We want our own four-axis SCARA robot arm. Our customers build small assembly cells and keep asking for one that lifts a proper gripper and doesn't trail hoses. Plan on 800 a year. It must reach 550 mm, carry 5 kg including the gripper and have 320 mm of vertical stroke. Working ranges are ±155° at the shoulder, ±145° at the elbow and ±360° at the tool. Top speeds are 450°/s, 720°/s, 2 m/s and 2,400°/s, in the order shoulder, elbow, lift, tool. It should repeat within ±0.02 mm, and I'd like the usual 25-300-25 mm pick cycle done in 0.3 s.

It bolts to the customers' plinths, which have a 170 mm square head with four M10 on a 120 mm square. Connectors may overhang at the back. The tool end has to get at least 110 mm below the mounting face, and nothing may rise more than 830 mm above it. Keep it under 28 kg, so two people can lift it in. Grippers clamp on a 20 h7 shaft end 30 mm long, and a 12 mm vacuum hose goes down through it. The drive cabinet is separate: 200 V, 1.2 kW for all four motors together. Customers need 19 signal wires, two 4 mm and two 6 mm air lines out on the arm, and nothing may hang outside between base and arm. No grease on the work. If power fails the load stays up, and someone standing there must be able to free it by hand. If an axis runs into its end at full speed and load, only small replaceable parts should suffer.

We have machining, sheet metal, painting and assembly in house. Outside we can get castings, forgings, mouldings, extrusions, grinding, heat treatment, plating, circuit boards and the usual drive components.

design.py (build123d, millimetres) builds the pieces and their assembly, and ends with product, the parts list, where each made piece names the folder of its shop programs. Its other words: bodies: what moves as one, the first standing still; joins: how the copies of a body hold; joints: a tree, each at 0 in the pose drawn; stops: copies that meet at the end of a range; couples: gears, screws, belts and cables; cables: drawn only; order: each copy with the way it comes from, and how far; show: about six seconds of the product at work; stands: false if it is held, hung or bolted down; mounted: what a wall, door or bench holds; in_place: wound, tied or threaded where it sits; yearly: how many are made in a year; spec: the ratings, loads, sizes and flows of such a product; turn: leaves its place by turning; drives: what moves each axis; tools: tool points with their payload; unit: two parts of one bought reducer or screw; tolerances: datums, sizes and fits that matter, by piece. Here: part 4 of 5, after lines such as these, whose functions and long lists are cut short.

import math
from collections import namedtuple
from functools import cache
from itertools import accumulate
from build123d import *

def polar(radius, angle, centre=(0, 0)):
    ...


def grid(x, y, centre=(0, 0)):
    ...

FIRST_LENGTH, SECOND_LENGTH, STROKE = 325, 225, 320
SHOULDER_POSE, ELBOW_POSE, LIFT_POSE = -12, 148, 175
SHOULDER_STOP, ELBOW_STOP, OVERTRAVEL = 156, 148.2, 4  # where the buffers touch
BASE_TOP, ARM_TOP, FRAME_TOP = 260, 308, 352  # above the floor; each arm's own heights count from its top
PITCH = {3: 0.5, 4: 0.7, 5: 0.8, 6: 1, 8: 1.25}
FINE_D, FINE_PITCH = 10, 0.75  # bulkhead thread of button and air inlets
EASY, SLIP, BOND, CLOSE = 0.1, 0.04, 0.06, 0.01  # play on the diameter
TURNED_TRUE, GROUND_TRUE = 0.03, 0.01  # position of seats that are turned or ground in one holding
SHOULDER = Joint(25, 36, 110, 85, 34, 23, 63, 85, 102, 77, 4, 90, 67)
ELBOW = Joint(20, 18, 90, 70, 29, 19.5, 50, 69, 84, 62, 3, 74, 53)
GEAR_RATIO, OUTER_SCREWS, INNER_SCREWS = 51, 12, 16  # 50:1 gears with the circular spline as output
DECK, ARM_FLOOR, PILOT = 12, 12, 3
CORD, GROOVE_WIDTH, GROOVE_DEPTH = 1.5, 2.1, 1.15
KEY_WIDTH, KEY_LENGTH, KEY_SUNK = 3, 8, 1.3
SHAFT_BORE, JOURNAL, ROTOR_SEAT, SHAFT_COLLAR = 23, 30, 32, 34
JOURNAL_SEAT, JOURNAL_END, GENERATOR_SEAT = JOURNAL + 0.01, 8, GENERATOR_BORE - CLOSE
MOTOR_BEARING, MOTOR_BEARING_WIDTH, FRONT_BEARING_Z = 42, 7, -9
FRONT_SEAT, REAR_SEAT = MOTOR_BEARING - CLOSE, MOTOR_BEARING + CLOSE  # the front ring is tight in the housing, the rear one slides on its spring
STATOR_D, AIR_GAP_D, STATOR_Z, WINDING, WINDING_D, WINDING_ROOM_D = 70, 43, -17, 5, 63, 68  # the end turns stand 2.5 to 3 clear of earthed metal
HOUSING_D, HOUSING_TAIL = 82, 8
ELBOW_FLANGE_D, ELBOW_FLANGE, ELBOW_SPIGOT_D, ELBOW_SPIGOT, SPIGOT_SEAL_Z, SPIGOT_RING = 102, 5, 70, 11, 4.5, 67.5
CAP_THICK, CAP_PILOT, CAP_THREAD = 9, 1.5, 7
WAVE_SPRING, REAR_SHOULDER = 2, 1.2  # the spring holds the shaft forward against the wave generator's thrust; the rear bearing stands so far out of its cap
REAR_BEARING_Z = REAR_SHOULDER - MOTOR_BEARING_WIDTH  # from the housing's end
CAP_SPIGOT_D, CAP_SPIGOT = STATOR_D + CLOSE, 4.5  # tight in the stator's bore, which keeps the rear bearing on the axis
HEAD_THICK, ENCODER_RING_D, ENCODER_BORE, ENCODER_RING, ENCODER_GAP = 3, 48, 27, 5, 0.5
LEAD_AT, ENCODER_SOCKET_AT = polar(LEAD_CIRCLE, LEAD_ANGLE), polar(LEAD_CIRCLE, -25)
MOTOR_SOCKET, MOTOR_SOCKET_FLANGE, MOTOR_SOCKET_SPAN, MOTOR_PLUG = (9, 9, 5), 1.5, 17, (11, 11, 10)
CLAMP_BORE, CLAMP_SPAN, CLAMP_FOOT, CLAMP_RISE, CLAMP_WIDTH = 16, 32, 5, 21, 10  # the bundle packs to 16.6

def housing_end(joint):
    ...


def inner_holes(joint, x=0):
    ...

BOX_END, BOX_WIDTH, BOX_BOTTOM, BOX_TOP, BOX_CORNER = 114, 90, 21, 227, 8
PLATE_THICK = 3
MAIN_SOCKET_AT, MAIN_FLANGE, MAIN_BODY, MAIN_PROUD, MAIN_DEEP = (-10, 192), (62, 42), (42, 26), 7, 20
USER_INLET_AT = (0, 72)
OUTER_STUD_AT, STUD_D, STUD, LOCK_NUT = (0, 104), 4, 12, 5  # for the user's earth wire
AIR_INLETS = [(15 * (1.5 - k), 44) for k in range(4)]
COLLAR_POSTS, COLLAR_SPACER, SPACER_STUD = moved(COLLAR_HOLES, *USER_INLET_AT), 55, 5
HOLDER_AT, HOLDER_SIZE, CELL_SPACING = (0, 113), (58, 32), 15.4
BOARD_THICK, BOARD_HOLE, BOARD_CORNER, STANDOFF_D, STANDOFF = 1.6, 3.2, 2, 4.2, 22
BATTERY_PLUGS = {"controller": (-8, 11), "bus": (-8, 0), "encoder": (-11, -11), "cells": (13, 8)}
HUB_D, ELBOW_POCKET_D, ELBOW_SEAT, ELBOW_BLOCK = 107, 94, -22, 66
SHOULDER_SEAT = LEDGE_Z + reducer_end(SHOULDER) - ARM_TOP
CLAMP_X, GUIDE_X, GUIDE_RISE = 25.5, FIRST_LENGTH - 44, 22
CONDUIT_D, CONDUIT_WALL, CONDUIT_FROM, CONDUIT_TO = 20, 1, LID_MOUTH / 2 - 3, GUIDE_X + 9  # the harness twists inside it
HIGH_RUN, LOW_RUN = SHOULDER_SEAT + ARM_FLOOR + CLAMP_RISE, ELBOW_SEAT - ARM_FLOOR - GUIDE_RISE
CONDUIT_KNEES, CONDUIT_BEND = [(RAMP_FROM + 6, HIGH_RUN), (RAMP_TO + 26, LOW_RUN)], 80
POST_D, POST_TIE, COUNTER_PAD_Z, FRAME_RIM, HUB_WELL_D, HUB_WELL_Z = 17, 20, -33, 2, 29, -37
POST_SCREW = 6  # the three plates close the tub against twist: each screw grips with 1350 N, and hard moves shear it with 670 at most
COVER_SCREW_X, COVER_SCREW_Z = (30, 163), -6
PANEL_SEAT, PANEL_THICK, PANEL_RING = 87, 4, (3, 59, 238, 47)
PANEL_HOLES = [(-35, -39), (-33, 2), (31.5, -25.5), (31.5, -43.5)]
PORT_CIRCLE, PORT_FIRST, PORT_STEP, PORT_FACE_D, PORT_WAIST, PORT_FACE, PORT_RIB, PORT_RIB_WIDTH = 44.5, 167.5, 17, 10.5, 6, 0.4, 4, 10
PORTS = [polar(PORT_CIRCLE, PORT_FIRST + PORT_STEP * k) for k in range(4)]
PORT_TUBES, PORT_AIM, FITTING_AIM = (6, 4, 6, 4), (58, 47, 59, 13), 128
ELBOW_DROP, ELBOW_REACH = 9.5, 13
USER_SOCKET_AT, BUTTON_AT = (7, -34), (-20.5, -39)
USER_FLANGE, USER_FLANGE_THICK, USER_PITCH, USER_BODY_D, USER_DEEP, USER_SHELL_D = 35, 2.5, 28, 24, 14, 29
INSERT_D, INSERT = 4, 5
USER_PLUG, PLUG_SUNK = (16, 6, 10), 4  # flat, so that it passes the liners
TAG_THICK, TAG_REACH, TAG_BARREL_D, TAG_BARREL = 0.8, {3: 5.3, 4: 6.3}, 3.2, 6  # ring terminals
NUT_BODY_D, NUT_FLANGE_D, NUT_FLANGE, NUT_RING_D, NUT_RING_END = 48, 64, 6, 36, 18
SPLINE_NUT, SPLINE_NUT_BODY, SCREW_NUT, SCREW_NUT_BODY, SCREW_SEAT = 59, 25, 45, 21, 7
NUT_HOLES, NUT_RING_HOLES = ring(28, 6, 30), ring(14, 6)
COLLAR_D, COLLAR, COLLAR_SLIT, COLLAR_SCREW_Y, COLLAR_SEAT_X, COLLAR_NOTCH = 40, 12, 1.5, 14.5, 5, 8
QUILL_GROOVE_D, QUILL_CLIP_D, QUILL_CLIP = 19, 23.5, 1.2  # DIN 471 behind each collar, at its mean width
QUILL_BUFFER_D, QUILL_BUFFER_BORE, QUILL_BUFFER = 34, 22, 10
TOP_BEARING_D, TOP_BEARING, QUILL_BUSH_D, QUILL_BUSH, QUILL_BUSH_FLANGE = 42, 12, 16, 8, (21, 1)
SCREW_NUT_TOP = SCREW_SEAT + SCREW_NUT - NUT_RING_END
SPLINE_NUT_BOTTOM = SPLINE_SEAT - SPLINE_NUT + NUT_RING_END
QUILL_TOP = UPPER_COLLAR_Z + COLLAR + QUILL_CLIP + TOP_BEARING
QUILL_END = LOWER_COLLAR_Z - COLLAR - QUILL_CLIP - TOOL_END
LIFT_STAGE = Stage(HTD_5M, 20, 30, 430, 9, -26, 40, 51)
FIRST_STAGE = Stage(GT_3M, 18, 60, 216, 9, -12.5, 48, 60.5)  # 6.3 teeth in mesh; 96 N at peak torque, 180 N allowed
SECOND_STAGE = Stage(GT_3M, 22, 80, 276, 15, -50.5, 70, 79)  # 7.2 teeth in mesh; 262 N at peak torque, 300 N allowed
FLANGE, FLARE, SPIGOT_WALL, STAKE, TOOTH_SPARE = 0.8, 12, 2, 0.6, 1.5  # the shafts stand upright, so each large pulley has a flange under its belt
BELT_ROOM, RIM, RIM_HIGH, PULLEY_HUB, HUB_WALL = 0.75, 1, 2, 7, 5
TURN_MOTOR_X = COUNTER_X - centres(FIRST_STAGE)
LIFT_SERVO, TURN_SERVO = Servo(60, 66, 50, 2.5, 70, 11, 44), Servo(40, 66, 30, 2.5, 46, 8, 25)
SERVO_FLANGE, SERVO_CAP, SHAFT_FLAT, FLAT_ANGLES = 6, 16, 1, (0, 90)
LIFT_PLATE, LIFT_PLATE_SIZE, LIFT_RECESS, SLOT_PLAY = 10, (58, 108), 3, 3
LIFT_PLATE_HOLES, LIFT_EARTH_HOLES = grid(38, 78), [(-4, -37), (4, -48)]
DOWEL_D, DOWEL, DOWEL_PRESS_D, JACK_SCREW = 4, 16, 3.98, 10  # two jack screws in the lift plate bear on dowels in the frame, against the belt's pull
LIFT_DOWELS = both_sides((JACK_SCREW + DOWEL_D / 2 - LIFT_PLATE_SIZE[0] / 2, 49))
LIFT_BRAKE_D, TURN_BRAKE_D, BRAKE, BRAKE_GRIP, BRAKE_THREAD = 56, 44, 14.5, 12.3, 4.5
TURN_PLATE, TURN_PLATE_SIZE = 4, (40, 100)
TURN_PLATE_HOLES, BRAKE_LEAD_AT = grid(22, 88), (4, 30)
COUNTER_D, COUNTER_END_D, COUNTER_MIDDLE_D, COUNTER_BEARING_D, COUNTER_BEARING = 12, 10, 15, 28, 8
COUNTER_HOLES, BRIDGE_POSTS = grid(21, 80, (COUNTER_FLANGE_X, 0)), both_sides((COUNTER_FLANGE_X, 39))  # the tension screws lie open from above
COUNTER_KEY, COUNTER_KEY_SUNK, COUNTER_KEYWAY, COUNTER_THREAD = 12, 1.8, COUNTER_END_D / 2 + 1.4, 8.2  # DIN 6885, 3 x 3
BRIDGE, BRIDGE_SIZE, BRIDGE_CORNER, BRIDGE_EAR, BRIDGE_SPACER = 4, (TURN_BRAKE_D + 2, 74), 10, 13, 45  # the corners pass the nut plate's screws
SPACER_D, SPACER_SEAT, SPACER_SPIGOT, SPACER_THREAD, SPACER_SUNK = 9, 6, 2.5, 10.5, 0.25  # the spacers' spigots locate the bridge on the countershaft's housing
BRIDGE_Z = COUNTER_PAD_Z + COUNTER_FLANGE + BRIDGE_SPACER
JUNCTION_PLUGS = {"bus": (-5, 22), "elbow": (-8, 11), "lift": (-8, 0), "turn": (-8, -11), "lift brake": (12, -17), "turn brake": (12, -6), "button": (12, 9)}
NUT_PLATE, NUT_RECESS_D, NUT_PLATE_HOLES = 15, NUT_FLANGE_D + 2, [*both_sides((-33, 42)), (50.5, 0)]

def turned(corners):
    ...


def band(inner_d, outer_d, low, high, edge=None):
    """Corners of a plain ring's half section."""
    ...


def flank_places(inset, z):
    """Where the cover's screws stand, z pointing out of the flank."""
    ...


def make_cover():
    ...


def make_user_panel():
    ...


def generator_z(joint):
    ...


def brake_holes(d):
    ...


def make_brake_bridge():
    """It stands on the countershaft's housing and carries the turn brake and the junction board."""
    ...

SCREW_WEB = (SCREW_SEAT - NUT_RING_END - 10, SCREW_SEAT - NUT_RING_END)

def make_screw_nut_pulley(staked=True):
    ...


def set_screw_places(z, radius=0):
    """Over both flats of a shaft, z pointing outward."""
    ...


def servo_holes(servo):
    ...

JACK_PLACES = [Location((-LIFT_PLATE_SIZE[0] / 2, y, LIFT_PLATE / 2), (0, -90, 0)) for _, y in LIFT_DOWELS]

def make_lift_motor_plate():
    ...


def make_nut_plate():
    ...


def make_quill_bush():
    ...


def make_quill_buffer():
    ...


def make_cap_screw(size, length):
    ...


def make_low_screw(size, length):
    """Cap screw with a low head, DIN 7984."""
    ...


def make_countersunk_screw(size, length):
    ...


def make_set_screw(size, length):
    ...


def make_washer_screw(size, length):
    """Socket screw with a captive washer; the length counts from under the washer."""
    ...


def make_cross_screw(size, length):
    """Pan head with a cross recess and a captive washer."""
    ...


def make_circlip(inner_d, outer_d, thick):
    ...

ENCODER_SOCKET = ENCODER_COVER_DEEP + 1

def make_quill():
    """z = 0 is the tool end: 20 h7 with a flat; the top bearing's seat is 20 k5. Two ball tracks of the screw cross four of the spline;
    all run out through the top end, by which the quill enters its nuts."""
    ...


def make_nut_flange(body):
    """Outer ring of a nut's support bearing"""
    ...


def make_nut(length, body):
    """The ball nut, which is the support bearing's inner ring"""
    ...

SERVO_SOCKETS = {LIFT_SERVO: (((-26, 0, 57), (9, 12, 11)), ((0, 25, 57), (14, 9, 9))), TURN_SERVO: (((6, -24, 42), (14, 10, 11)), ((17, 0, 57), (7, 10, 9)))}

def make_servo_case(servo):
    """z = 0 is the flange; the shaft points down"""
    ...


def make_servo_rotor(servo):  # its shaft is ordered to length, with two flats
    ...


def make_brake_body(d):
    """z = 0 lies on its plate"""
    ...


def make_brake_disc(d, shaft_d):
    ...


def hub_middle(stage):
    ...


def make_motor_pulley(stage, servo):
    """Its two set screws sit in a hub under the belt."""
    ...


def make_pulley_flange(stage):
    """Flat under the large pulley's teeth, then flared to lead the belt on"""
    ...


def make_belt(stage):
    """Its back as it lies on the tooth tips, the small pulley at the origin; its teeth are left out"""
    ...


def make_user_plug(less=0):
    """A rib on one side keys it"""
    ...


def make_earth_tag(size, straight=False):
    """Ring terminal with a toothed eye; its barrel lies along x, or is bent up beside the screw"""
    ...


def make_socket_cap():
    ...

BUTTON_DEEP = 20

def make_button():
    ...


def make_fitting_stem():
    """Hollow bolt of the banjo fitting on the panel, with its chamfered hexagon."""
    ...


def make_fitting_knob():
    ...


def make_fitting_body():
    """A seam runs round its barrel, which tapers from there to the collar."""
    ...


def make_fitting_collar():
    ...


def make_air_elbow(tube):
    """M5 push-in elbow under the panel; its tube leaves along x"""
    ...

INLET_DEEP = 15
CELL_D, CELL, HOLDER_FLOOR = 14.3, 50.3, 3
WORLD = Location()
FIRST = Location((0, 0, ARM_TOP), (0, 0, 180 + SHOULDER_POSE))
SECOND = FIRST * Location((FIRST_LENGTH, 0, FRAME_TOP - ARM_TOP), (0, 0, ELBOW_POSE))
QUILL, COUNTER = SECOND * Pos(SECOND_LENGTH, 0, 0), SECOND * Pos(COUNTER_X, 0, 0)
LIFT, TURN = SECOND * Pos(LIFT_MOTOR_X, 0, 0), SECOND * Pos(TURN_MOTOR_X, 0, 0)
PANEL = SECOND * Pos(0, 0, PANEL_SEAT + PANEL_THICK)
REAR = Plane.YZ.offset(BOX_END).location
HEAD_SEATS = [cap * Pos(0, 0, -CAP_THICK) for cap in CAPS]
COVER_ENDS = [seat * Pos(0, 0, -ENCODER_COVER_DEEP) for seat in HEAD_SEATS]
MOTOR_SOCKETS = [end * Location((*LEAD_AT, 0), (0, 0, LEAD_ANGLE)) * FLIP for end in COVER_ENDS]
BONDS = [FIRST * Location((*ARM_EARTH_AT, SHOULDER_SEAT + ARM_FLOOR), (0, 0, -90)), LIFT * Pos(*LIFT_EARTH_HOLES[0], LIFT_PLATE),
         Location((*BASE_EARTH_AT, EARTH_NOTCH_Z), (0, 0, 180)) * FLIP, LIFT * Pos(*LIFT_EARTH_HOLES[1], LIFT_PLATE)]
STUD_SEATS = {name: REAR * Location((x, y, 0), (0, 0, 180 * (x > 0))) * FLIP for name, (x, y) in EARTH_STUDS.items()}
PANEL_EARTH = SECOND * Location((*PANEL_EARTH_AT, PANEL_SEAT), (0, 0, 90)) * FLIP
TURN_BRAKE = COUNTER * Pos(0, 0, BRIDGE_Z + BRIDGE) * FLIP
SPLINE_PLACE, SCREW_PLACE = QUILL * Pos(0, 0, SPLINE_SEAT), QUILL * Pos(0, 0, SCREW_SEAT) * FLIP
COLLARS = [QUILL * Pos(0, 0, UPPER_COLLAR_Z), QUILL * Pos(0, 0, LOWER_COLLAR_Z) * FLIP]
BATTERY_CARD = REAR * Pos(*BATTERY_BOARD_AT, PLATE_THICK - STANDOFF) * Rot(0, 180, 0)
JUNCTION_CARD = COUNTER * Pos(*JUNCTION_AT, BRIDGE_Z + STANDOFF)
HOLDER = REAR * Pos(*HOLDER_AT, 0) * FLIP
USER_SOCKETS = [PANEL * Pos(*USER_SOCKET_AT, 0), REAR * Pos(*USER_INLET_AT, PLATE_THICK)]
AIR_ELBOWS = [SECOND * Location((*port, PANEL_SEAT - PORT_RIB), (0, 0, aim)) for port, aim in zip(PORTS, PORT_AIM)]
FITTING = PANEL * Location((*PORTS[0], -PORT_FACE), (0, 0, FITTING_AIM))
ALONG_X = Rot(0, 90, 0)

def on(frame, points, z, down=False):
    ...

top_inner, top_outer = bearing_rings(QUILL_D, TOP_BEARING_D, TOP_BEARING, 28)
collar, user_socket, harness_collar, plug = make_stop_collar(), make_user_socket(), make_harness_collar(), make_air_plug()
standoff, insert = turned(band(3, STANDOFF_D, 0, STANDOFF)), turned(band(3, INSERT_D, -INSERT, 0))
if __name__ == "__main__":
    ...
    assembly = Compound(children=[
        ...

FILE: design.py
        *[place * make_countersunk_screw(4, 12) for place in on(COUNTER, BRIDGE_POSTS, COUNTER_PAD_Z + SPACER_SUNK, True)],  # Spacer screw with thread lock
        COUNTER * Pos(0, 0, BRIDGE_Z) * make_brake_bridge(),  # Brake bridge-1
        *[place * make_washer_screw(4, 10) for place in on(COUNTER, BRIDGE_POSTS, BRIDGE_Z + BRIDGE)],  # Bridge screw
        TURN_BRAKE * make_brake_body(TURN_BRAKE_D),  # Turn brake-1
        TURN_BRAKE * Rot(0, 0, -90) * make_brake_disc(TURN_BRAKE_D, COUNTER_END_D),  # Turn brake disc-1
        # Second arm: the drive that lifts the quill
        LIFT * make_lift_motor_plate(),  # Lift motor plate-1
        LIFT * Pos(0, 0, LIFT_PLATE) * make_servo_case(LIFT_SERVO),  # Lift motor-1
        LIFT * Pos(0, 0, LIFT_PLATE) * make_servo_rotor(LIFT_SERVO),  # Lift motor rotor-1
        *[place * make_cap_screw(4, 10) for place in on(TURN, servo_holes(TURN_SERVO), TURN_PLATE + SERVO_FLANGE) + on(LIFT, servo_holes(LIFT_SERVO), LIFT_PLATE + SERVO_FLANGE)],  # Servo screw
        *[place * make_washer_screw(POST_SCREW, 20) for place in on(LIFT, LIFT_PLATE_HOLES, LIFT_PLATE)],  # Lift plate screw
        *[place * turned(band(0, DOWEL_D, 0, DOWEL, 0.4)) for place in on(LIFT, LIFT_DOWELS, -DOWEL / 2)],  # Dowel
        *[LIFT * place * make_set_screw(4, JACK_SCREW) for place in JACK_PLACES],  # Jack screw with thread lock
        LIFT * make_brake_body(LIFT_BRAKE_D),  # Lift brake-1
        LIFT * make_brake_disc(LIFT_BRAKE_D, LIFT_SERVO.shaft_d),  # Lift brake disc-1
        *[place * make_cap_screw(3, 16) for seat, d in ((LIFT, LIFT_BRAKE_D), (TURN_BRAKE, TURN_BRAKE_D)) for place in on(seat, brake_holes(d), -BRAKE_GRIP, True)],  # Brake screw
        LIFT * make_motor_pulley(LIFT_STAGE, LIFT_SERVO),  # Lift motor pulley-1
        *[LIFT * place * make_set_screw(4, 6) for place in set_screw_places(hub_middle(LIFT_STAGE), LIFT_SERVO.shaft_d / 2 - SHAFT_FLAT + 6)],  # Lift set screw with thread lock
        LIFT * make_belt(LIFT_STAGE),  # Lift belt-1
        QUILL * make_nut_plate(),  # Nut plate-1
        *[place * make_washer_screw(POST_SCREW, 25) for place in on(QUILL, NUT_PLATE_HOLES, NUT_PLATE)],  # Nut plate screw
        SCREW_PLACE * make_nut_flange(SCREW_NUT_BODY),  # Screw nut bearing-1
        SCREW_PLACE * make_nut(SCREW_NUT, SCREW_NUT_BODY),  # Screw nut-1
        *[place * make_low_screw(4, 16) for place in on(SCREW_PLACE, NUT_HOLES, NUT_FLANGE)],  # Screw nut flange screw
        QUILL * make_screw_nut_pulley(),  # Screw nut pulley-1
        QUILL * make_pulley_flange(LIFT_STAGE),  # Screw pulley flange-1
        *[place * make_cap_screw(4, 16) for place in on(QUILL, NUT_RING_HOLES, SCREW_WEB[0], True)],  # Screw pulley screw with thread lock
        # Quill
        QUILL * Pos(0, 0, QUILL_END) * make_quill(),  # Quill-1
        *[QUILL * Pos(0, 0, z) * make_quill_buffer() for z in (SCREW_NUT_TOP, SPLINE_NUT_BOTTOM - QUILL_BUFFER)],  # Quill buffer
        *[place * collar for place in COLLARS],  # Stop collar
        *[place * Pos(COLLAR_SEAT_X, COLLAR_SCREW_Y, COLLAR / 2) * ALONG_X * make_cap_screw(4, 16) for place in COLLARS],  # Collar screw with thread lock

        *[place * Location((0, 0, COLLAR), (0, 0, -75)) * make_circlip(QUILL_GROOVE_D, QUILL_CLIP_D, QUILL_CLIP) for place in COLLARS],  # Collar circlip
        QUILL * Pos(0, 0, QUILL_TOP - TOP_BEARING) * (top_inner + top_outer + turned(band(26, 29, 1, TOP_BEARING - 1))),  # Top bearing-1
        QUILL * Pos(0, 0, QUILL_TOP) * make_quill_bush(),  # Quill bush-1
        # Cover and user panel
        SECOND * make_cover(),  # Cover-1
        *[SECOND * place * make_countersunk_screw(3, 8) for place in flank_places(0, COVER_SCREW_Z)],  # Cover screw
        *[place * insert for place in on(SECOND, PANEL_HOLES, PANEL_SEAT)],  # Insert
        SECOND * Pos(0, 0, PANEL_SEAT) * make_user_panel(),  # User panel-1
        *[place * make_cross_screw(3, 8) for place in on(PANEL, PANEL_HOLES, 0)],  # Panel screw
        *[place * user_socket for place in USER_SOCKETS],  # User connector
        *[place * make_washer_screw(3, 6) for socket in USER_SOCKETS for place in on(socket, grid(USER_PITCH, USER_PITCH), USER_FLANGE_THICK)],  # Flange screw
        *[place * Pos(0, 0, PLUG_SUNK - USER_DEEP) * make_user_plug() for place in USER_SOCKETS],  # User plug
        PANEL_EARTH * make_earth_tag(3),  # Earth tag-1
        PANEL_EARTH * Pos(0, 0, TAG_THICK) * make_washer_screw(3, 4),  # Panel earth screw-1
        USER_SOCKETS[0] * make_socket_cap(),  # Connector cap-1
        PANEL * Pos(*BUTTON_AT, 0) * make_button(),  # Brake release button-1
        *[place * Rot(0, 0, slot) * plug for place, slot in zip(on(PANEL, PORTS[1:], -PORT_FACE), (5, -15, 60))],  # Air plug
        FITTING * make_fitting_stem(),  # Air fitting stem-1
        FITTING * make_fitting_knob(),  # Air fitting knob-1
        FITTING * make_fitting_body(),  # Air fitting-1
        FITTING * Pos(16, 0, 7.5) * ALONG_X * make_fitting_collar(),  # Air fitting collar-1
        *[place * make_air_elbow(6) for place in AIR_ELBOWS[::2]],  # Large air elbow
        *[place * make_air_elbow(4) for place in AIR_ELBOWS[1::2]],  # Small air elbow
    ])


# ---------------------------------------------------------------- Harness


def point(frame, *xyz):
    return [round(v, 2) for v in (frame * Pos(*xyz)).position]


def way(frame, *xyz):
    return [round(v, 4) for v in ((frame * Pos(*xyz)).position - frame.position).normalized()]


def within(frame, other, *xyz):
    """A point of the other frame, in this frame's coordinates."""
    return tuple((frame.inverse() * other * Pos(*xyz)).position)


def bent(corners, radius):
    """Points and directions along straight runs that are joined by arcs."""
    corners = [Vector(c) for c in corners]
    ways = [(b - a).normalized() for a, b in zip(corners, corners[1:])]
    marks = [(corners[0], ways[0])]
    for corner, a, b, r in zip(corners[1:], ways, ways[1:], radius if isinstance(radius, tuple) else [radius] * len(ways)):
        half = math.radians(a.get_angle(b)) / 2
        lead = r * math.tan(half)
        middle = [(corner + (b - a).normalized() * r * (1 / math.cos(half) - 1), (a + b).normalized())] if half > 0.4 else []
        marks += [(corner - a * lead, a), *middle, (corner + b * lead, b)]
    marks.append((corners[-1], ways[-1]))
    return [m for k, m in enumerate(marks) if k == 0 or (m[0] - marks[k - 1][0]).length > 0.8]


def laid(body, frame, marks):
    return [[body, point(frame, *at), way(frame, *toward)] for at, toward in marks]


def mouth(frame, place, at, toward):
    """Where a line leaves a piece, and which way."""
    here = Vector(within(frame, place, *at))
    return here, Vector(within(frame, place, *(Vector(at) + toward))) - here


def route(d, start, course, end):
    """course: how far the first corner lies from the start, the corners between, and how far the last lies from the end."""
    ahead, *between, behind = course
    return bent([start[0], start[0] + start[1] * ahead, *between, end[0] + end[1] * behind, end[0]], 3.2 * d)


def lead(d, body, start, course, end, finish="black rubber"):
    return {"d": d, "finish": finish, "through": laid(body, WORLD if body == "base" else SECOND, route(d, start, course, end))}


def divided(marks, step):
    """The same marks, with more along the straight runs."""
    more = marks[:1]
    for (start, before), (end, toward) in zip(marks, marks[1:]):
        count = math.ceil((end - start).length / step) if before.get_angle(toward) < 0.1 else 1
        more += [(start + (end - start) * (k + 1) / count, toward) for k in range(count)]
    return more


def beside(marks, places):
    """One line of a bundle that follows the marks; it lies so far across and above each, and across starts along y."""
    side, before, line = Vector(0, 1, 0), marks[0][1], []
    for (at, toward), (across, above) in zip(marks, places):
        side, before = side - (before + toward) * (side.dot(toward) / (1 + before.dot(toward))), toward
        line.append((at + side * across + toward.cross(side) * above, toward))
    return line


RISE, AHEAD = Vector(0, 0, 1), Vector(1, 0, 0)
SHOULDER_MOUTH, ELBOW_MOUTH = within(WORLD, COVER_ENDS[0], 0, 0, 0)[2], within(SECOND, COVER_ENDS[1], 0, 0, 0)[2]
BASE_LOOP = bent([(0, 0, SHOULDER_MOUTH), (0, 0, 93), (8, 45, 56), (-46, 14, 15), (-18, -46, 39), (30, *USER_INLET_AT), (BOX_END - COLLAR_SPACER, *USER_INLET_AT)], 26)
CLAMPED = Vector(CLAMP_X + 3.5, 0, HIGH_RUN)
TO_CLAMP = bent([(0, 0, SHOULDER_SEAT), (0, 0, HIGH_RUN), CLAMPED], 22)
ARM_RUN = divided(bent([CLAMPED, *[(x, 0, z) for x, z in CONDUIT_KNEES], (FIRST_LENGTH, 0, LOW_RUN), (FIRST_LENGTH, 0, ELBOW_SEAT + 36)], (CONDUIT_BEND, CONDUIT_BEND, 28)), 45)[1:]
ARM_LENGTHS = list(accumulate((b[0] - a[0]).length for a, b in zip(TO_CLAMP[-1:] + ARM_RUN, ARM_RUN)))
ELBOW_TWIST = ELBOW_POSE / (ARM_LENGTHS[-1] + FRAME_TOP + ELBOW_MOUTH - ARM_TOP - ARM_RUN[-1][0].Z)  # degrees a millimetre, from the clamp to the elbow's collar
EARTH_D, EARTH_GREEN, GREY, TUBE_IN = 2.5, "green plastic", "grey rubber", 3
# Where each line lies in the tight bundle, seen from above in the elbow's collar: radius and angle
AIR_LAYS = [(5.3, 87), (6.3, 136), (1.5, 192), (6.3, 172)]
LAYS = {"bus": (5.8, 29), "elbow": (6.3, 214), "user": (5.8, 259), "first arm": (7, 291), "turn": (4.1, 309), "second arm": (7, 320), "lift": (6.3, 346)}


def up_shoulder(d, lay, source, course):
    """From the connector plate to its collar, round the loop and into the shoulder's liner."""
    loop = beside(BASE_LOOP, [polar(lay[0], -90 - lay[1])] * len(BASE_LOOP))
    return laid("base", WORLD, route(d, source, course, loop[-1]) + [(at, -toward) for at, toward in loop[-2::-1]])


def along_arm(lay):
    """To the clamp, and from there with the elbow's twist through the conduit and into the liner."""
    twists = [0] * len(TO_CLAMP) + [ELBOW_TWIST * length for length in ARM_LENGTHS]
    return beside(TO_CLAMP + ARM_RUN, [polar(lay[0], lay[1] + twist - 90) for twist in twists])


def up_elbow(d, lay, course, target):
    return laid("second arm", SECOND, [(Vector(*polar(lay[0], lay[1] - 36 * ELBOW_TWIST), ELBOW_MOUTH - 36), RISE), *route(d, (Vector(*polar(*lay), ELBOW_MOUTH), RISE), course, target)])


def through_arm(d, lay, source, in_base, in_arm, target, finish="black rubber"):
    """From the connector plate through both liners into the second arm."""
    return {"d": d, "finish": finish, "through": up_shoulder(d, lay, source, in_base) + laid("first arm", FIRST, along_arm(lay)) + up_elbow(d, lay, in_arm, target)}


def air_line(k, in_base, in_arm):
    inlet, elbow = mouth(WORLD, REAR, (*AIR_INLETS[k], TUBE_IN - INLET_DEEP), -RISE), mouth(SECOND, AIR_ELBOWS[k], (ELBOW_REACH - TUBE_IN, 0, -ELBOW_DROP), AHEAD)
    return through_arm(PORT_TUBES[k], AIR_LAYS[k], inlet, in_base, in_arm, elbow, "#3c78c8 plastic")


def earth_lug(frame, seat, size=4):
    return mouth(frame, seat, (TAG_REACH[size], 0, TAG_BARREL), RISE)


def first_arm_earth(in_base, in_arm):
    """It leaves the bundle between the clamp and the conduit."""
    lay = LAYS["first arm"]
    *run, clamped = along_arm(lay)[:len(TO_CLAMP)]
    return {"d": EARTH_D, "finish": EARTH_GREEN, "through": up_shoulder(EARTH_D, lay, earth_lug(WORLD, STUD_SEATS["first arm"]), in_base)
            + laid("first arm", FIRST, run + route(EARTH_D, clamped, in_arm, earth_lug(FIRST, BONDS[0])))}


def controller(y, above=-6):
    return mouth(WORLD, REAR, (y, MAIN_SOCKET_AT[1] + above, PLATE_THICK - MAIN_DEEP), -RISE)


def battery_plug(name):
    return mouth(WORLD, BATTERY_CARD, (*BATTERY_PLUGS[name], BOARD_THICK), RISE)


def junction_plug(name):
    return mouth(SECOND, JUNCTION_CARD, (*JUNCTION_PLUGS[name], BOARD_THICK), RISE)


def servo_plug(frame, servo, seat, k):
    """The power plug faces the elbow, the encoder's the quill."""
    ((x, y, z), size), side = SERVO_SOCKETS[servo][k], 2 * k - 1
    return mouth(SECOND, frame, (x + side * size[0] / 2, y, z + seat), AHEAD * side)


def brake_lead(place, d, angle):
    return mouth(SECOND, place * Rot(0, 0, angle), (d / 2, 0, -BRAKE / 2), AHEAD)


shoulder_plug, elbow_plug = (mouth(frame, socket, (0, 0, MOTOR_SOCKET_FLANGE + MOTOR_PLUG[2]), RISE) for frame, socket in zip((WORLD, SECOND), MOTOR_SOCKETS))
shoulder_encoder, elbow_encoder = (mouth(frame, seat, (*ENCODER_SOCKET_AT, -ENCODER_SOCKET), -RISE) for frame, seat in zip((WORLD, SECOND), HEAD_SEATS))
panel_plug, plate_plug = (mouth(frame, socket, (0, 0, PLUG_SUNK - USER_DEEP - USER_PLUG[2]), -RISE) for frame, socket in zip((SECOND, WORLD), USER_SOCKETS))
brake_riser = (TURN_MOTOR_X + BRAKE_LEAD_AT[0], BRAKE_LEAD_AT[1])

# Supplies, all from the controller's cabinet through the controller connector:
#   motors: three phases of 200 V from one servo drive each, with earth; the cabinet's two-channel stop circuit cuts all four
#     shoulder 4 A rated, 12 A peak, 4 x 0.75 mm2; elbow 2 A, 6 A; lift 1.6 A, 5 A; turn 1 A, 3 A; each 4 x 0.5 mm2, and each with a plug at its motor
#   encoders: 5 V, 0.5 A, and one screened RS-485 pair, to the battery board; from there a lead to the shoulder encoder, and the bus to the
#     junction board, which has a lead to each of the elbow, lift and turn encoders
#   turn counters: 3.6 V, 0.2 mA from two lithium cells, through the battery board, on the same leads
#   lift and turn brakes: 24 V, 0.3 and 0.25 A in parallel from the cabinet's brake output, on the bus and from the junction board; without power both close
#   brake release button: the cabinet feeds 24 V, 1 A to it on a core of its own, only while the drives are off and the pendant asks for it,
#     or in a power cut from the cabinet's battery, without the pendant;
#     its contact passes that to both brakes on the junction board, so a broken or earthed core leaves them shut
#   user: 19 signal wires of 0.14 mm2 with a plug at each end, and four air tubes, from the connector plate to the user panel
#   earth: 1.5 mm2 from the connector to a stud of its own, and from three more studs to base, first arm and second arm, and from there to the user panel;
#     each terminal holds one toothed lug under a lock nut or a spring washer; each motor has its own core
# The lines have no jackets: their thin ETFE cores (1.5 mm for 0.5 mm2, 0.85 for signals) lie loose and greased in braided sleeves.
# Only the two collars and the clamp grip the bundle, at mid-travel: 460 mm of it twist at the shoulder and 440 at the elbow, 340 and 330 degrees a metre.
# Along the first arm it rolls in a smooth conduit, whose bore is 1.4 wider than it is.
# The loops in the base let the connector plate come out 50 mm for the cells. With the quill lowered, those under the cover
# let it lift 25 mm and tilt back 45 degrees, so that a hand reaches the panel's tubes and plugs
CABLES = [
    air_line(0, [14, 12], [21, (35, 36, 91), (-14, 53, 59), 16]),
    air_line(1, [8, 5], [19, (1, 30, 73), (-17, 62, 88), 6]),
    air_line(2, [10, 12], [24, (55, -1, 80), (33, -61, 57), (1, -13, 73), 43]),
    air_line(3, [9, 6], [15, (-23, 26, 79), (28, 15, 85), 5]),
    through_arm(5, LAYS["user"], plate_plug, [15, 10], [15, (13, -10, 78), (45, -17, 77), (35, -37, 50), 14], panel_plug, GREY),
    through_arm(4, LAYS["elbow"], controller(0), [10, (70, -14, 164), (76, -26, 80), 17], [13, (-5, 8, 72), 18], elbow_plug),
    through_arm(4, LAYS["lift"], controller(-16), [12, (79, -2, 120), 11], [27, 13], servo_plug(LIFT, LIFT_SERVO, LIFT_PLATE, 0)),
    through_arm(4, LAYS["turn"], controller(-8), [9, (67, -10, 135), 17], [22, (40, -14, 68), (84, -36, 62), 4], servo_plug(TURN, TURN_SERVO, TURN_PLATE, 0)),
    through_arm(5, LAYS["bus"], battery_plug("bus"), [24, (72, 8, 129), (73, 8, 108), 18], [39, (58, 40, 44), (120, 30, 59), 33], junction_plug("bus"), GREY),
    through_arm(EARTH_D, LAYS["second arm"], earth_lug(WORLD, STUD_SEATS["second arm"]), [3, (81, -11, 89), 3], [22, (44, -38, 43), 22], earth_lug(SECOND, BONDS[1]), EARTH_GREEN),
    first_arm_earth([4, (82, -9, 84), 2], [9, (36, -24, -28), (-7, -15, -16), 13]),
    lead(EARTH_D, "base", controller(8, -4), [8, (86, 26, 132), 18], earth_lug(WORLD, STUD_SEATS["supply"]), EARTH_GREEN),
    lead(EARTH_D, "base", earth_lug(WORLD, STUD_SEATS["base"]), [30, (33, 16, 43), 18], mouth(WORLD, BONDS[2], (TAG_REACH[4] + TAG_BARREL - 1, 0, TAG_BARREL_D / 2), AHEAD), EARTH_GREEN),
    lead(EARTH_D, "second arm", earth_lug(SECOND, BONDS[3]), [20, (34, -44, 41), (2, -54, 61), 20], earth_lug(SECOND, PANEL_EARTH, 3), EARTH_GREEN),
    lead(5, "base", controller(-24), [31, (54, -2, 132), (64, -22, 76), 22], shoulder_plug),
    lead(3, "base", battery_plug("encoder"), [19, (73, 35, 96), (45, -11, 102), 11], shoulder_encoder, GREY),
    lead(4, "base", controller(8, 5), [10, 31], battery_plug("controller"), GREY),
    lead(2, "base", battery_plug("cells"), [16, 5], mouth(WORLD, HOLDER, (2 - HOLDER_SIZE[0] / 2, 0, HOLDER_FLOOR + CELL_D / 2 + 2.2), RISE), "red plastic"),
    lead(3, "second arm", elbow_encoder, [7, (70, 27, 76), (112, 23, 75), 13], junction_plug("elbow"), GREY),
    lead(3, "second arm", servo_plug(LIFT, LIFT_SERVO, LIFT_PLATE, 1), [39, 14], junction_plug("lift"), GREY),
    lead(3, "second arm", servo_plug(TURN, TURN_SERVO, TURN_PLATE, 1), [4, 13], junction_plug("turn"), GREY),
    lead(2.5, "second arm", brake_lead(LIFT, LIFT_BRAKE_D, 30), [10, (*brake_riser, -BRAKE / 2), (*brake_riser, 10), (150, 18, 44), 17], junction_plug("lift brake")),
    lead(2.5, "second arm", brake_lead(TURN_BRAKE, TURN_BRAKE_D, 90), [4, (184, -45, 41), 19], junction_plug("turn brake")),
    lead(2.5, "second arm", mouth(SECOND, PANEL, (*BUTTON_AT, -BUTTON_DEEP), -RISE), [31, (24, -55, 37), (90, -42, 74), (126, 22, 76), 17], junction_plug("button")),
]


# ---------------------------------------------------------------- The product


def copies(name, first, last=None):
    """copies("Pin", 3) is Pin-1 to Pin-3; copies("Pin", 4, 6) is Pin-4 to Pin-6."""
    return [f"{name}-{k}" for k in (range(first, last + 1) if last else range(1, first + 1))]


def made(name, material, finish, **more):
    return {name: {"folder": name.lower().replace(" ", "_"), "material": material, "finish": finish, **more}}


def bought(name, kind, finish=None, **more):
    return {name: {"bought": kind, **({"finish": finish} if finish else {}), **more}}


def thread(male, d, start, end, at=((0, 0),), pitch=None):
    return [{"male": male, "d": d, "pitch": pitch or PITCH[d], "from": [x, y, start], "to": [x, y, end]} for x, y in at]


def cross_threads(d, z, bore, outside, angles=FLAT_ANGLES):
    return [{"male": False, "d": d, "pitch": PITCH[d], "from": [*polar(outside / 2, angle), z], "to": [*polar(bore / 2, angle), z]} for angle in angles]


def spacer(name, size, length):
    return bought(name, f"hexagon spacer M{size}x{length}, male and female", "zinc steel", material="steel",
                  threads=thread(True, size, 0, -SPACER_STUD) + thread(False, size, length, length - 2 * SPACER_STUD))


def pulley_kind(stage, bore):
    return f"timing pulley {stage.tooth.name}, {stage.small} teeth, for a {stage.width} mm belt, two flanges, bore {bore}"


def motor_pulley(name, stage, servo):
    return bought(name, pulley_kind(stage, servo.shaft_d) + ", tapped hub", "aluminium", material="aluminium",
                  threads=cross_threads(4, hub_middle(stage), servo.shaft_d, servo.shaft_d + 2 * HUB_WALL))


def washer_screw(name, size, length, head=None, washer="washer"):
    kind = f"{head or ('pan head' if size == 3 else 'socket cap')} screw with captive {washer} M{size}x{length}"
    return bought(name, kind, "zinc steel", material="steel", threads=thread(True, size, 0, -length))


def drive_pieces(name, joint, grams, motor):
    gear = f"strain wave reducer size {joint.size}, 50:1, hollow, with crossed roller bearing"
    kit = f"frameless servo motor {STATOR_D} x {joint.stack}, {motor}"
    return {
        **made(f"{name} motor housing", BAR, "aluminium"), **made(f"{name} rotor shaft", SHAFT_STEEL, "steel"),
        **made(f"{name} liner", "stainless steel 304", "stainless steel"),
        **bought(f"{name} flexspline", gear, "steel", material="steel", grams=grams[0]),
        **bought(f"{name} crossed roller ring", gear, "steel", material="steel", grams=grams[1]),
        **bought(f"{name} circular spline", gear, "steel", material="steel", grams=grams[2], threads=thread(False, joint.screw, joint.length, joint.length - 10, inner_holes(joint))),
        **bought(f"{name} wave generator", gear, "steel", material="steel", grams=grams[3]),
        **bought(f"{name} stator", kit, "copper", material="steel", grams=grams[4]),
        **bought(f"{name} rotor", kit, "blackened steel", material="steel", grams=grams[5]),
        **bought(f"{name} brim O-ring", f"ORING {joint.brim_seal}x{CORD}", material="rubber NBR"),
        **bought(f"{name} spline O-ring", f"ORING {joint.spline_seal}x{CORD}", material="rubber NBR")}


def put(names, source, travel, **more):
    return {"put": [names] if isinstance(names, str) else names, "from": source, "travel": travel, **more}


def first(name):
    return {"put": [name]}


def rings(name, k):
    return [f"{name} inner ring-{k}", f"{name} outer ring-{k}"]


def motor_steps(name, k, frame):
    """A hollow motor, built on the bench; the housing is warmed, so that front bearing and end cap drop in."""
    front, rear = way(frame, 0, 0, 1), way(frame, 0, 0, -1)
    return [{"group": f"{name} rotor", "steps": [first(f"{name} rotor shaft-1"), put(f"{name} rotor-1", rear, 70), put(rings("Motor bearing", 2 * k - 1), front, 70),
                                                 put(rings("Motor bearing", 2 * k), rear, 25)]},
            {"group": f"{name} end cap", "steps": [first(f"Motor end cap-{k}"), put(f"Wave spring-{k}", front, 15)]},
            {"group": f"{name} liner", "steps": [first(f"Encoder cover-{k}"), put(f"{name} liner-1", front, 25)]},
            {"group": f"{name} motor", "steps": [
                first(f"{name} motor housing-1"), put(f"{name} stator-1", rear, 60), put(f"@{name} rotor", rear, 120), put(f"Input seal-{k}", front, 60),
                put(f"@{name} end cap", rear, 25), put(copies("Cap holding screw", 2 * k - 1, 2 * k), rear, 20),
                put(f"Encoder head-{k}", rear, 15), put(copies("Encoder screw", 3 * k - 2, 3 * k), rear, 15),
                put(f"Encoder ring-{k}", rear, 15), put(f"Encoder set screw with thread lock-{k}", way(frame, 1, 0, 0), 30),
                put(f"@{name} liner", rear, 150), put(copies("End cap screw", 4 * k - 3, 4 * k), rear, 25), put(f"Motor lead grommet-{k}", rear, 40),
                put(f"Motor socket-{k}", rear, 15), put(copies("Socket screw", 2 * k - 1, 2 * k), rear, 15), put(f"Generator key-{k}", way(frame, 1, 0, 0), 10),
                *[put("Spigot O-ring-1", front, 60)] * (name == "Elbow")]}]


def reducer_steps(name, k, source):
    unit = [f"{name} {part}-1" for part in ("flexspline", "crossed roller ring", "circular spline", "wave generator")]
    return [put(f"{name} brim O-ring-1", source, 60), put(unit, source, 60), put(copies(f"{name} reducer screw", OUTER_SCREWS), source, 60),
            put(f"Generator circlip-{k}", source, 20), put(f"{name} spline O-ring-1", source, 20)]


def drive_copies(name, k):
    """What stands still, what turns with the rotor, and what turns with the output."""
    return ([f"{name} {part}-1" for part in ("motor housing", "stator", "liner", "flexspline", "crossed roller ring", "brim O-ring")]
            + [f"{part}-{k}" for part in ("Wave spring", "Input seal", "Motor end cap", "Encoder head", "Encoder cover", "Motor lead grommet", "Motor socket", "Motor plug", "Harness collar")]
            + copies("Motor bearing outer ring", 2 * k - 1, 2 * k) + copies("Encoder screw", 3 * k - 2, 3 * k) + copies("End cap screw", 4 * k - 3, 4 * k)
            + copies("Cap holding screw", 2 * k - 1, 2 * k) + copies("Socket screw", 2 * k - 1, 2 * k) + copies("Harness collar screw", 2 * k - 1, 2 * k) + copies(f"{name} reducer screw", OUTER_SCREWS),
            [f"{name} {part}-1" for part in ("rotor", "rotor shaft", "wave generator")] + [f"{part}-{k}" for part in ("Encoder ring", "Encoder set screw with thread lock", "Generator key", "Generator circlip")]
            + copies("Motor bearing inner ring", 2 * k - 1, 2 * k),
            [f"{name} circular spline-1", f"{name} spline O-ring-1", f"Output seal-{k}", f"Liner bush-{k}", *copies("Bush screw", 2 * k - 1, 2 * k),
             *copies(f"{name} output screw", INNER_SCREWS)])


def drive_joins(name, k):
    shaft, housing = f"{name} rotor shaft-1", f"{name} motor housing-1"
    return [[f"{name} stator-1", housing, "glue"], [f"{name} rotor-1", shaft, "glue"], [f"{name} liner-1", f"Encoder cover-{k}", "glue"],
            [f"Motor bearing outer ring-{2 * k - 1}", housing, "press"], [f"Motor end cap-{k}", housing, "press"], [f"Input seal-{k}", housing, "press"],
            [f"Motor lead grommet-{k}", f"Encoder cover-{k}", "press"], [f"Motor plug-{k}", f"Motor socket-{k}", "press"], [f"Output seal-{k}", "First arm-1", "press"],
            *[[name, shaft, "press"] for name in copies("Motor bearing inner ring", 2 * k - 1, 2 * k)]]


def drive_tolerances(name, joint):
    """With the end cap's, they keep the wave generator within 0.03 of its reducer's axis (root sum of squares), the encoder's gap within 0.15 and the wave spring's room within 0.15."""
    middle, end = FRONT_BEARING_Z + MOTOR_BEARING_WIDTH / 2, housing_end(joint)
    seat, journal, step = [FRONT_SEAT / 2, 0, middle], [JOURNAL_SEAT / 2, 0, middle], end - CAP_THICK - HEAD_THICK - ENCODER_GAP
    return {f"{name} motor housing": fits(
                [[HOUSING_D / 2 + 2, 0, 0], seat], {"at": seat, "size": "JS6"}, {"at": [(joint.brim_bore - CLOSE) / 2, 0, DECK + 1], "size": "js6", "position": TURNED_TRUE},
                {"at": [STATOR_D / 2, 0, end + CAP_SPIGOT / 2], "size": "JS6", "position": TURNED_TRUE},
                {"at": [FRONT_SEAT / 2 - 1.5, 0, FRONT_BEARING_Z + MOTOR_BEARING_WIDTH], "place": 0.03}, {"at": [HOUSING_D / 2 - 3, 0, end], "place": 0.03}),
            f"{name} rotor shaft": fits(
                [[SHAFT_COLLAR / 2 - 1, 0, FRONT_BEARING_Z], journal],
                {"at": journal, "size": "js5", "ra": 0.4}, {"at": [0, GENERATOR_SEAT / 2, generator_z(joint) + 2], "size": "js5", "position": GROUND_TRUE, "ra": 0.4},
                {"at": [JOURNAL_SEAT / 2, 0, end + REAR_BEARING_Z + MOTOR_BEARING_WIDTH / 2], "size": "js5", "position": GROUND_TRUE, "ra": 0.4},
                {"at": [JOURNAL_SEAT / 2 + 0.3, 0, end + REAR_SHOULDER], "place": 0.04}, {"at": [ENCODER_BORE / 2 + 0.5, 0, step], "place": 0.05})}


def fits(datums, *features):
    return {"general": "ISO 2768-mK", "datums": datums, "features": list(features)}


def staked_flange(pulley, flange):
    return {"group": pulley, "steps": [first(f"{flange} flange-1"), put(f"{pulley}-1", ABOVE, 10)]}


def over_flange(belt, toward, slack):
    """A belt is hung on its small pulley: the wide part of its loop goes over the flange, and is drawn back between the flanges."""
    return {"put": [belt], "path": [[round(-slack * v, 2) for v in toward], [0, 0, -30]]}


def from_ahead(group, ahead, travel, raised=0):
    """It comes down so far nearer the nose than its place, and is drawn back while it is still raised."""
    return {"put": [group], "path": [*[[0, 0, raised]] * bool(raised), [round(ahead * v, 2) for v in FORWARD], [0, 0, travel]]}


def hinge(name, carrier, body, frame, z, limits=None):
    return {"name": name, "type": "hinge", "on": carrier, "moves": body, "at": point(frame, 0, 0, z), "axis": [0, 0, 1], **({"range": limits} if limits else {})}


CAST, BAR, SHEET, WHITE = "aluminium A356", "aluminium 6061-T6", "aluminium 5052-H32", "#f2efe9 paint"
PLATE_STEEL, SHAFT_STEEL = "mild steel S235", "alloy steel 42CrMo4"
BUFFER_TPU = "TPU"  # 95 Shore A
BALL_SCREW = "ball screw spline 20 mm, lead 40, hollow, with rotary nuts"
LIFT_MOTOR = "AC servo motor 200 W 200 V, 0.64 N m, 6000 rpm, with absolute encoder"
TURN_MOTOR = "AC servo motor 100 W 200 V, 0.32 N m, 6000 rpm, with absolute encoder"
RING_ENCODER = f"absolute ring encoder {ENCODER_BORE} mm bore, 19 bit, multiturn, 5 V"
LIFT_BRAKE_KIND, TURN_BRAKE_KIND = "spring-applied brake 24 V 7 W, 1.3 N m, with spigot", "spring-applied brake 24 V 6 W, 0.5 N m, with spigot"
BANJO = "banjo push-in fitting M5 for 6 mm tube"
ABOVE, BELOW, BEHIND, INSIDE = [0, 0, 1], [0, 0, -1], [1, 0, 0], [-1, 0, 0]
FORWARD, SIDEWAYS = way(SECOND, 1, 0, 0), way(SECOND, 0, 1, 0)
LIFT_ENDS = [-LIFT_POSE - OVERTRAVEL, STROKE - LIFT_POSE + OVERTRAVEL]
SHOULDER_COPIES, ELBOW_COPIES = drive_copies("Shoulder", 1), drive_copies("Elbow", 2)

product = {
    "name": "Four-axis SCARA robot arm, 550 mm reach",
    "yearly": 800,
    "pieces": {
        **made("Base", CAST, "#4f6c9e paint"), **made("First arm", CAST, WHITE), **made("Frame", CAST, WHITE), **made("Cover", "ABS V0", "#f2efe9 plastic"),
        **made("Bottom plate", PLATE_STEEL, "zinc steel"), **made("Connector plate", PLATE_STEEL, "#c9ad72 zinc steel"),
        **made("Shoulder lid", SHEET, WHITE), **made("Elbow lid", SHEET, WHITE), **made("User panel", BAR, WHITE),
        **made("Battery board", "FR4", "green"), **made("Junction board", "FR4", "green"),
        **drive_pieces("Shoulder", SHOULDER, (130, 540, 545, 160, 690, 155), "600 W 200 V, 1.9 N m"),
        **drive_pieces("Elbow", ELBOW, (75, 300, 330, 80, 400, 78), "300 W 200 V, 0.95 N m"),
        **made("Motor end cap", BAR, "aluminium"), **made("Encoder cover", BAR, "aluminium"), **made("Liner bush", "acetal (POM)", "white plastic"),
        **made("Lift motor plate", PLATE_STEEL, "zinc steel"), **made("Turn motor plate", PLATE_STEEL, "zinc steel"), **made("Brake bridge", PLATE_STEEL, "zinc steel"),
        **made("Nut plate", BAR, "aluminium"), **made("Countershaft", "steel C45", "blackened steel"), **made("Countershaft housing", BAR, "aluminium"),
        **made("Bridge spacer", "steel C45", "blackened steel"), **made("Shoulder stop", PLATE_STEEL, "zinc steel"), **made("Elbow stop", PLATE_STEEL, "zinc steel"),
        **made("Screw nut pulley", BAR, "aluminium", set=True), **made("Countershaft pulley", BAR, "aluminium", set=True), **made("Spline nut pulley", BAR, "aluminium", set=True),
        **made("Stop collar", "steel C45", "blackened steel"), **made("Quill bush", "acetal (POM)", "black plastic"),
        **made("Quill buffer", "rubber NBR", "black rubber"), **made("Stop buffer", BUFFER_TPU, "black rubber"), **made("Elbow buffer", BUFFER_TPU, "black rubber"),
        **bought("Quill", BALL_SCREW, "steel", material="steel", grams=655),
        **bought("Spline nut", BALL_SCREW, "blackened steel", material="steel", grams=300, threads=thread(False, 4, NUT_RING_END, NUT_RING_END - 9, NUT_RING_HOLES)),
        **bought("Screw nut", BALL_SCREW, "blackened steel", material="steel", grams=230, threads=thread(False, 4, NUT_RING_END, NUT_RING_END - 9, NUT_RING_HOLES)),
        **bought("Spline nut bearing", BALL_SCREW, "blackened steel", material="steel", grams=200),
        **bought("Screw nut bearing", BALL_SCREW, "blackened steel", material="steel", grams=180),

        **bought("Lift motor", LIFT_MOTOR, "black paint", material="steel", grams=620), **bought("Lift motor rotor", LIFT_MOTOR, "steel", material="steel", grams=200),
        **bought("Turn motor", TURN_MOTOR, "black paint", material="steel", grams=320), **bought("Turn motor rotor", TURN_MOTOR, "steel", material="steel", grams=90),
        **bought("Lift brake", LIFT_BRAKE_KIND, "zinc steel", material="steel", grams=215), **bought("Lift brake disc", LIFT_BRAKE_KIND, "blackened steel", material="steel", grams=20),
        **bought("Turn brake", TURN_BRAKE_KIND, "zinc steel", material="steel", grams=125), **bought("Turn brake disc", TURN_BRAKE_KIND, "blackened steel", material="steel", grams=14),
        **motor_pulley("Lift motor pulley", LIFT_STAGE, LIFT_SERVO), **motor_pulley("Turn motor pulley", FIRST_STAGE, TURN_SERVO),
        **bought("Countershaft pinion", pulley_kind(SECOND_STAGE, COUNTER_END_D) + ", keyway", "blackened steel", material="steel"),
        **{f"{name} pulley flange": {"bought": f"timing pulley flange {stage.flange} x {stage.spigot} x {FLANGE}", "finish": "zinc steel", "material": "steel"}
           for name, stage in (("Screw", LIFT_STAGE), ("Countershaft", FIRST_STAGE), ("Spline", SECOND_STAGE))},
        **bought("Encoder head", RING_ENCODER, "green plastic", grams=15),
        **bought("Encoder ring", RING_ENCODER, "blackened steel", material="steel", grams=40, threads=cross_threads(3, -ENCODER_RING / 2, ENCODER_BORE, ENCODER_RING_D, [0])),
        **{name: {"bought": f"toothed belt {stage.tooth.name}, {stage.tooth.pitch} mm pitch, {stage.length} long, {stage.width} wide, glass cord", "finish": "black rubber", "material": "rubber CR"}
           for name, stage in (("Lift belt", LIFT_STAGE), ("First turn belt", FIRST_STAGE), ("Second turn belt", SECOND_STAGE))},
        **{f"Motor bearing {part} ring": {"bought": "ball bearing 6806-2Z/C3, 30 x 42 x 7", "finish": "steel", "material": "steel", "grams": grams} for part, grams in (("inner", 9), ("outer", 17))},
        **bought("Countershaft bearing inner ring", "BEARING 6001"), **bought("Countershaft bearing outer ring", "BEARING 6001"), **bought("Top bearing", "BEARING 6004"),
        **bought("Wave spring", f"nested wave spring for 42 mm bearing, 4 turns of 0.4, free height 4.4, 230 N at {WAVE_SPRING}", "steel", material="spring steel", flexible=True),
        **bought("Input seal", "lip seal 30 x 40 x 5", "black rubber", material="rubber FKM"), **bought("Output seal", "lip seal 28 x 38 x 5", "black rubber", material="rubber FKM"),
        **bought("Spigot O-ring", f"ORING {SPIGOT_RING}x{CORD}", material="rubber NBR"),
        **bought("Generator key", f"parallel key DIN 6885 3 x 3 x {KEY_LENGTH}", "steel", material="steel"),
        **bought("Countershaft key", f"parallel key DIN 6885 3 x 3 x {COUNTER_KEY}", "steel", material="steel"),
        **bought("Generator circlip", "circlip DIN 471 28 x 1.5", "blackened steel", material="spring steel", flexible=True),
        **bought("Countershaft circlip", "circlip DIN 472 28 x 1.2", "blackened steel", material="spring steel", flexible=True),
        **bought("Collar circlip", "circlip DIN 471 20 x 1.2", "blackened steel", material="spring steel", flexible=True),
        **spacer("Collar spacer", 3, COLLAR_SPACER),
        **bought("Countershaft washer", "wide washer 4.3 x 14 x 1", "zinc steel", material="steel"),
        **bought("Controller connector", "rectangular 32-pole panel plug, 250 V 16 A, keyed", "#5a5340 paint", material="zinc", grams=140),
        **bought("User connector", "round 19-pole flange receptacle, keyed, with a header at its back", "black paint", material="aluminium", grams=35),
        **bought("User plug", "20-pole crimp plug, 1.5 mm pitch, keyed, latching", "white plastic", grams=1),
        **bought("Motor socket", "4-pole motor receptacle 250 V 15 A, flange mount, keyed", "black plastic", grams=4),
        **bought("Motor plug", "4-pole motor plug 250 V 15 A, keyed, latching", "black plastic", grams=4),
        **bought("Earth tag", "toothed ring terminal M3 for 1.5 mm2, angled", "tin", material="copper"),
        **bought("Earth lug", "toothed ring terminal M4 for 1.5 mm2, angled", "tin", material="copper"),
        **bought("Base earth lug", "toothed ring terminal M4 for 1.5 mm2, straight", "tin", material="copper"),
        **bought("Connector cap", "dust cap for round receptacle", "#d84a62 plastic", material="TPE"),
        **bought("Brake release button", "push button 24 V 2 A, momentary, M10", "black plastic", grams=6, threads=thread(True, FINE_D, 0, -10, pitch=FINE_PITCH)),
        **bought("Bulkhead nut", "panel nut M10 x 0.75", "nickel", material="brass", threads=thread(False, FINE_D, 0, 2.5, pitch=FINE_PITCH)),
        **{f"{word} air inlet": {"bought": f"bulkhead push-in union for {tube} mm tube", "finish": "nickel", "material": "brass", "threads": thread(True, FINE_D, 0, -INLET_DEEP, pitch=FINE_PITCH)}
           for word, tube in (("Large", 6), ("Small", 4))},
        **{f"{word} air elbow": {"bought": f"swivel push-in elbow M5 for {tube} mm tube", "finish": "nickel", "material": "brass", "threads": thread(True, 5, 0, 3.4)}
           for word, tube in (("Large", 6), ("Small", 4))},
        **bought("Air plug", "slotted blanking plug M5 with seal", "stainless steel", material="brass", threads=thread(True, 5, 0, -3.4)),
        **bought("Air fitting stem", BANJO, "nickel", material="brass", threads=thread(True, 5, 0, -3.4)),
        **bought("Air fitting", BANJO, "black plastic", grams=2), **bought("Air fitting knob", BANJO, "black plastic", grams=0.1), **bought("Air fitting collar", BANJO, "#d8261e plastic", grams=0.2),
        **bought("Cell holder", "holder for two AA cells, wired apart, with leads and plug", "black plastic", material="PP"),
        **bought("Backup cell", "lithium primary cell ER14505 (AA) 3.6 V", "#8a4fa0 plastic", grams=18),
        **bought("Motor lead grommet", "sleeve grommet 4 x 6, long", "black rubber", material="rubber NBR"),
        **bought("Brake lead grommet", "sleeve grommet 4 x 6, short", "black rubber", material="rubber NBR"),
        **bought("Harness clamp", f"hinged harness clamp {CLAMP_BORE} mm on a foot, rubber lined", "black plastic", material="PA6"),
        **bought("Harness guide", f"hinged conduit clamp {CONDUIT_D} mm on a foot", "black plastic", material="PA6"),
        **bought("Harness conduit", f"smooth slit conduit {CONDUIT_D} x {CONDUIT_WALL}", "white plastic", material="PTFE", flexible=True),
        **bought("Harness collar", f"split strain relief clamp {CLAMP_BORE} mm, flange mount, rubber lined", "black plastic", material="PA6"),
        **{name: {"bought": kind} for name, kind in {
            "Bottom screw": "ISO10642 M4x16", "Rear screw": "ISO10642 M3x8", "Socket screw": "ISO7380 M3x6", "Spacer screw with thread lock": "ISO10642 M4x12", "Connector screw": "ISO4762 M3x6",
            "Earth stud": f"STUD M{STUD_D}x{STUD}", "Earth nut": f"ISO10511 M{STUD_D}", "Holder screw": "ISO7380 M3x6", "Board screw": "ISO7380 M3x6", "Standoff": f"STANDOFF M3x{STANDOFF}", "Insert": f"INSERT M3x{INSERT}",
            "Elbow motor screw": "ISO4762 M5x12", "Encoder screw": "ISO4762 M3x10", "End cap screw": "ISO4762 M3x16", "Harness collar screw": "ISO4762 M3x10",
            "Cap holding screw": "ISO4762 M3x10", "Harness clamp screw": "ISO4762 M3x10", "Shoulder reducer screw": "ISO4762 M4x45", "Shoulder output screw": "ISO4762 M4x20", "Elbow reducer screw": "ISO4762 M3x30",
            "Elbow output screw": "ISO4762 M3x20", "Spline pulley screw with thread lock": "ISO4762 M4x10", "Screw pulley screw with thread lock": "ISO4762 M4x16", "Nut flange screw": "ISO4762 M4x16",
            "Countershaft screw with thread lock": "ISO7380 M4x8", "Turn set screw with thread lock": "ISO4026 M4x6", "Lift set screw with thread lock": "ISO4026 M4x6",
            "Countershaft set screw with thread lock": "ISO4026 M3x5", "Encoder set screw with thread lock": "ISO4026 M3x5", "Servo screw": "ISO4762 M4x10", "Brake screw": "ISO4762 M3x16",
            "Dowel": f"ISO2338 {DOWEL_D}x{DOWEL}", "Jack screw with thread lock": f"ISO4026 M4x{JACK_SCREW}", "Shoulder stop screw": "ISO4762 M8x25", "Elbow stop screw": "ISO10642 M8x20",
            "Collar screw with thread lock": "ISO4762 M4x16", "Cover screw": "ISO10642 M3x8"}.items()},
        **bought("Screw nut flange screw", "low head cap screw DIN 7984 M4x16", "blackened steel", material="steel", threads=thread(True, 4, 0, -16)),  # the first turn belt passes under the heads
        **washer_screw("Lid screw", 3, 8), **washer_screw("Panel screw", 3, 8, "cross recessed pan head"), **washer_screw("Flange screw", 3, 6), **washer_screw("Bush screw", 3, 8),
        **washer_screw("Panel earth screw", 3, 4, washer="conical spring washer"), **washer_screw("Bonding screw", 4, 8, washer="conical spring washer"),
        **washer_screw("Tension screw", 4, 12), **washer_screw("Bridge screw", 4, 10),
        **washer_screw("Turn plate screw", POST_SCREW, 16), **washer_screw("Lift plate screw", POST_SCREW, 20), **washer_screw("Nut plate screw", POST_SCREW, 25)},
    "bodies": {
        "base": ["Base-1", *SHOULDER_COPIES[0]],
        "shoulder rotor": SHOULDER_COPIES[1],
        "first arm": ["First arm-1", *SHOULDER_COPIES[2], *ELBOW_COPIES[2], "Shoulder lid-1", "Elbow lid-1", *copies("Lid screw", 7), "Harness clamp-1", "Harness guide-1",
                      *copies("Harness clamp screw", 4), "Harness conduit-1", "Shoulder stop-1", "Stop buffer-1", *copies("Shoulder stop screw", 2),
                      "Elbow stop-1", "Elbow buffer-1", *copies("Elbow stop screw", 2), "Bonding screw-1", "Earth lug-5"],
        "second arm": ["Frame-1", *ELBOW_COPIES[0], "Spigot O-ring-1", *copies("Elbow motor screw", 4), "Spline nut bearing-1", "Screw nut bearing-1", *copies("Nut flange screw", 6),
                       *copies("Screw nut flange screw", 6),
                       "Countershaft housing-1", *copies("Countershaft bearing outer ring", 2), "Countershaft circlip-1", *copies("Tension screw", 4), "Turn motor plate-1", "Turn motor-1", "Brake lead grommet-1",
                       "First turn belt-1", "Second turn belt-1", "Lift belt-1", "Lift motor plate-1", "Lift motor-1", *copies("Servo screw", 8), *copies("Lift plate screw", 4),
                       *copies("Turn plate screw", 4), *copies("Jack screw with thread lock", 2), *copies("Spacer screw with thread lock", 2), *copies("Earth lug", 6, 7),
                       "Bonding screw-2", "Bonding screw-4", "Lift brake-1", "Turn brake-1", *copies("Brake screw", 6), "Brake bridge-1", *copies("Bridge spacer", 2), *copies("Bridge screw", 2),
                       "Nut plate-1", *copies("Dowel", 2), *copies("Nut plate screw", 3), "Junction board-1", *copies("Standoff", 5, 8),
                       *copies("Board screw", 5, 8), "Cover-1", *copies("Cover screw", 4), *copies("Insert", 4), "User panel-1", *copies("Panel screw", 4), "User connector-1",
                       *copies("Flange screw", 4), "Connector cap-1", "Brake release button-1", "Bulkhead nut-5", *copies("Air plug", 3), "Air fitting stem-1", "Air fitting-1",
                       "Air fitting knob-1", "Air fitting collar-1", "User plug-1", "Earth tag-1", "Panel earth screw-1", *copies("Large air elbow", 2), *copies("Small air elbow", 2)],
        "elbow rotor": ELBOW_COPIES[1],
        "spline nut": ["Spline nut-1", "Spline nut pulley-1", "Spline pulley flange-1", *copies("Spline pulley screw with thread lock", 6), "Quill buffer-2"],
        "quill": ["Quill-1", *copies("Stop collar", 2), *copies("Collar screw with thread lock", 2), *copies("Collar circlip", 2), "Top bearing-1", "Quill bush-1"],
        "screw nut": ["Screw nut-1", "Screw nut pulley-1", "Screw pulley flange-1", *copies("Screw pulley screw with thread lock", 6), "Quill buffer-1"],
        "lift rotor": ["Lift motor rotor-1", "Lift brake disc-1", "Lift motor pulley-1", *copies("Lift set screw with thread lock", 2)],
        "countershaft": ["Countershaft-1", *copies("Countershaft bearing inner ring", 2), *copies("Countershaft key", 2), "Countershaft pinion-1", "Countershaft pulley-1",
                         "Countershaft pulley flange-1", "Countershaft washer-1", "Countershaft screw with thread lock-1", "Countershaft set screw with thread lock-1", "Turn brake disc-1"],
        "turn rotor": ["Turn motor rotor-1", "Turn motor pulley-1", *copies("Turn set screw with thread lock", 2)]},
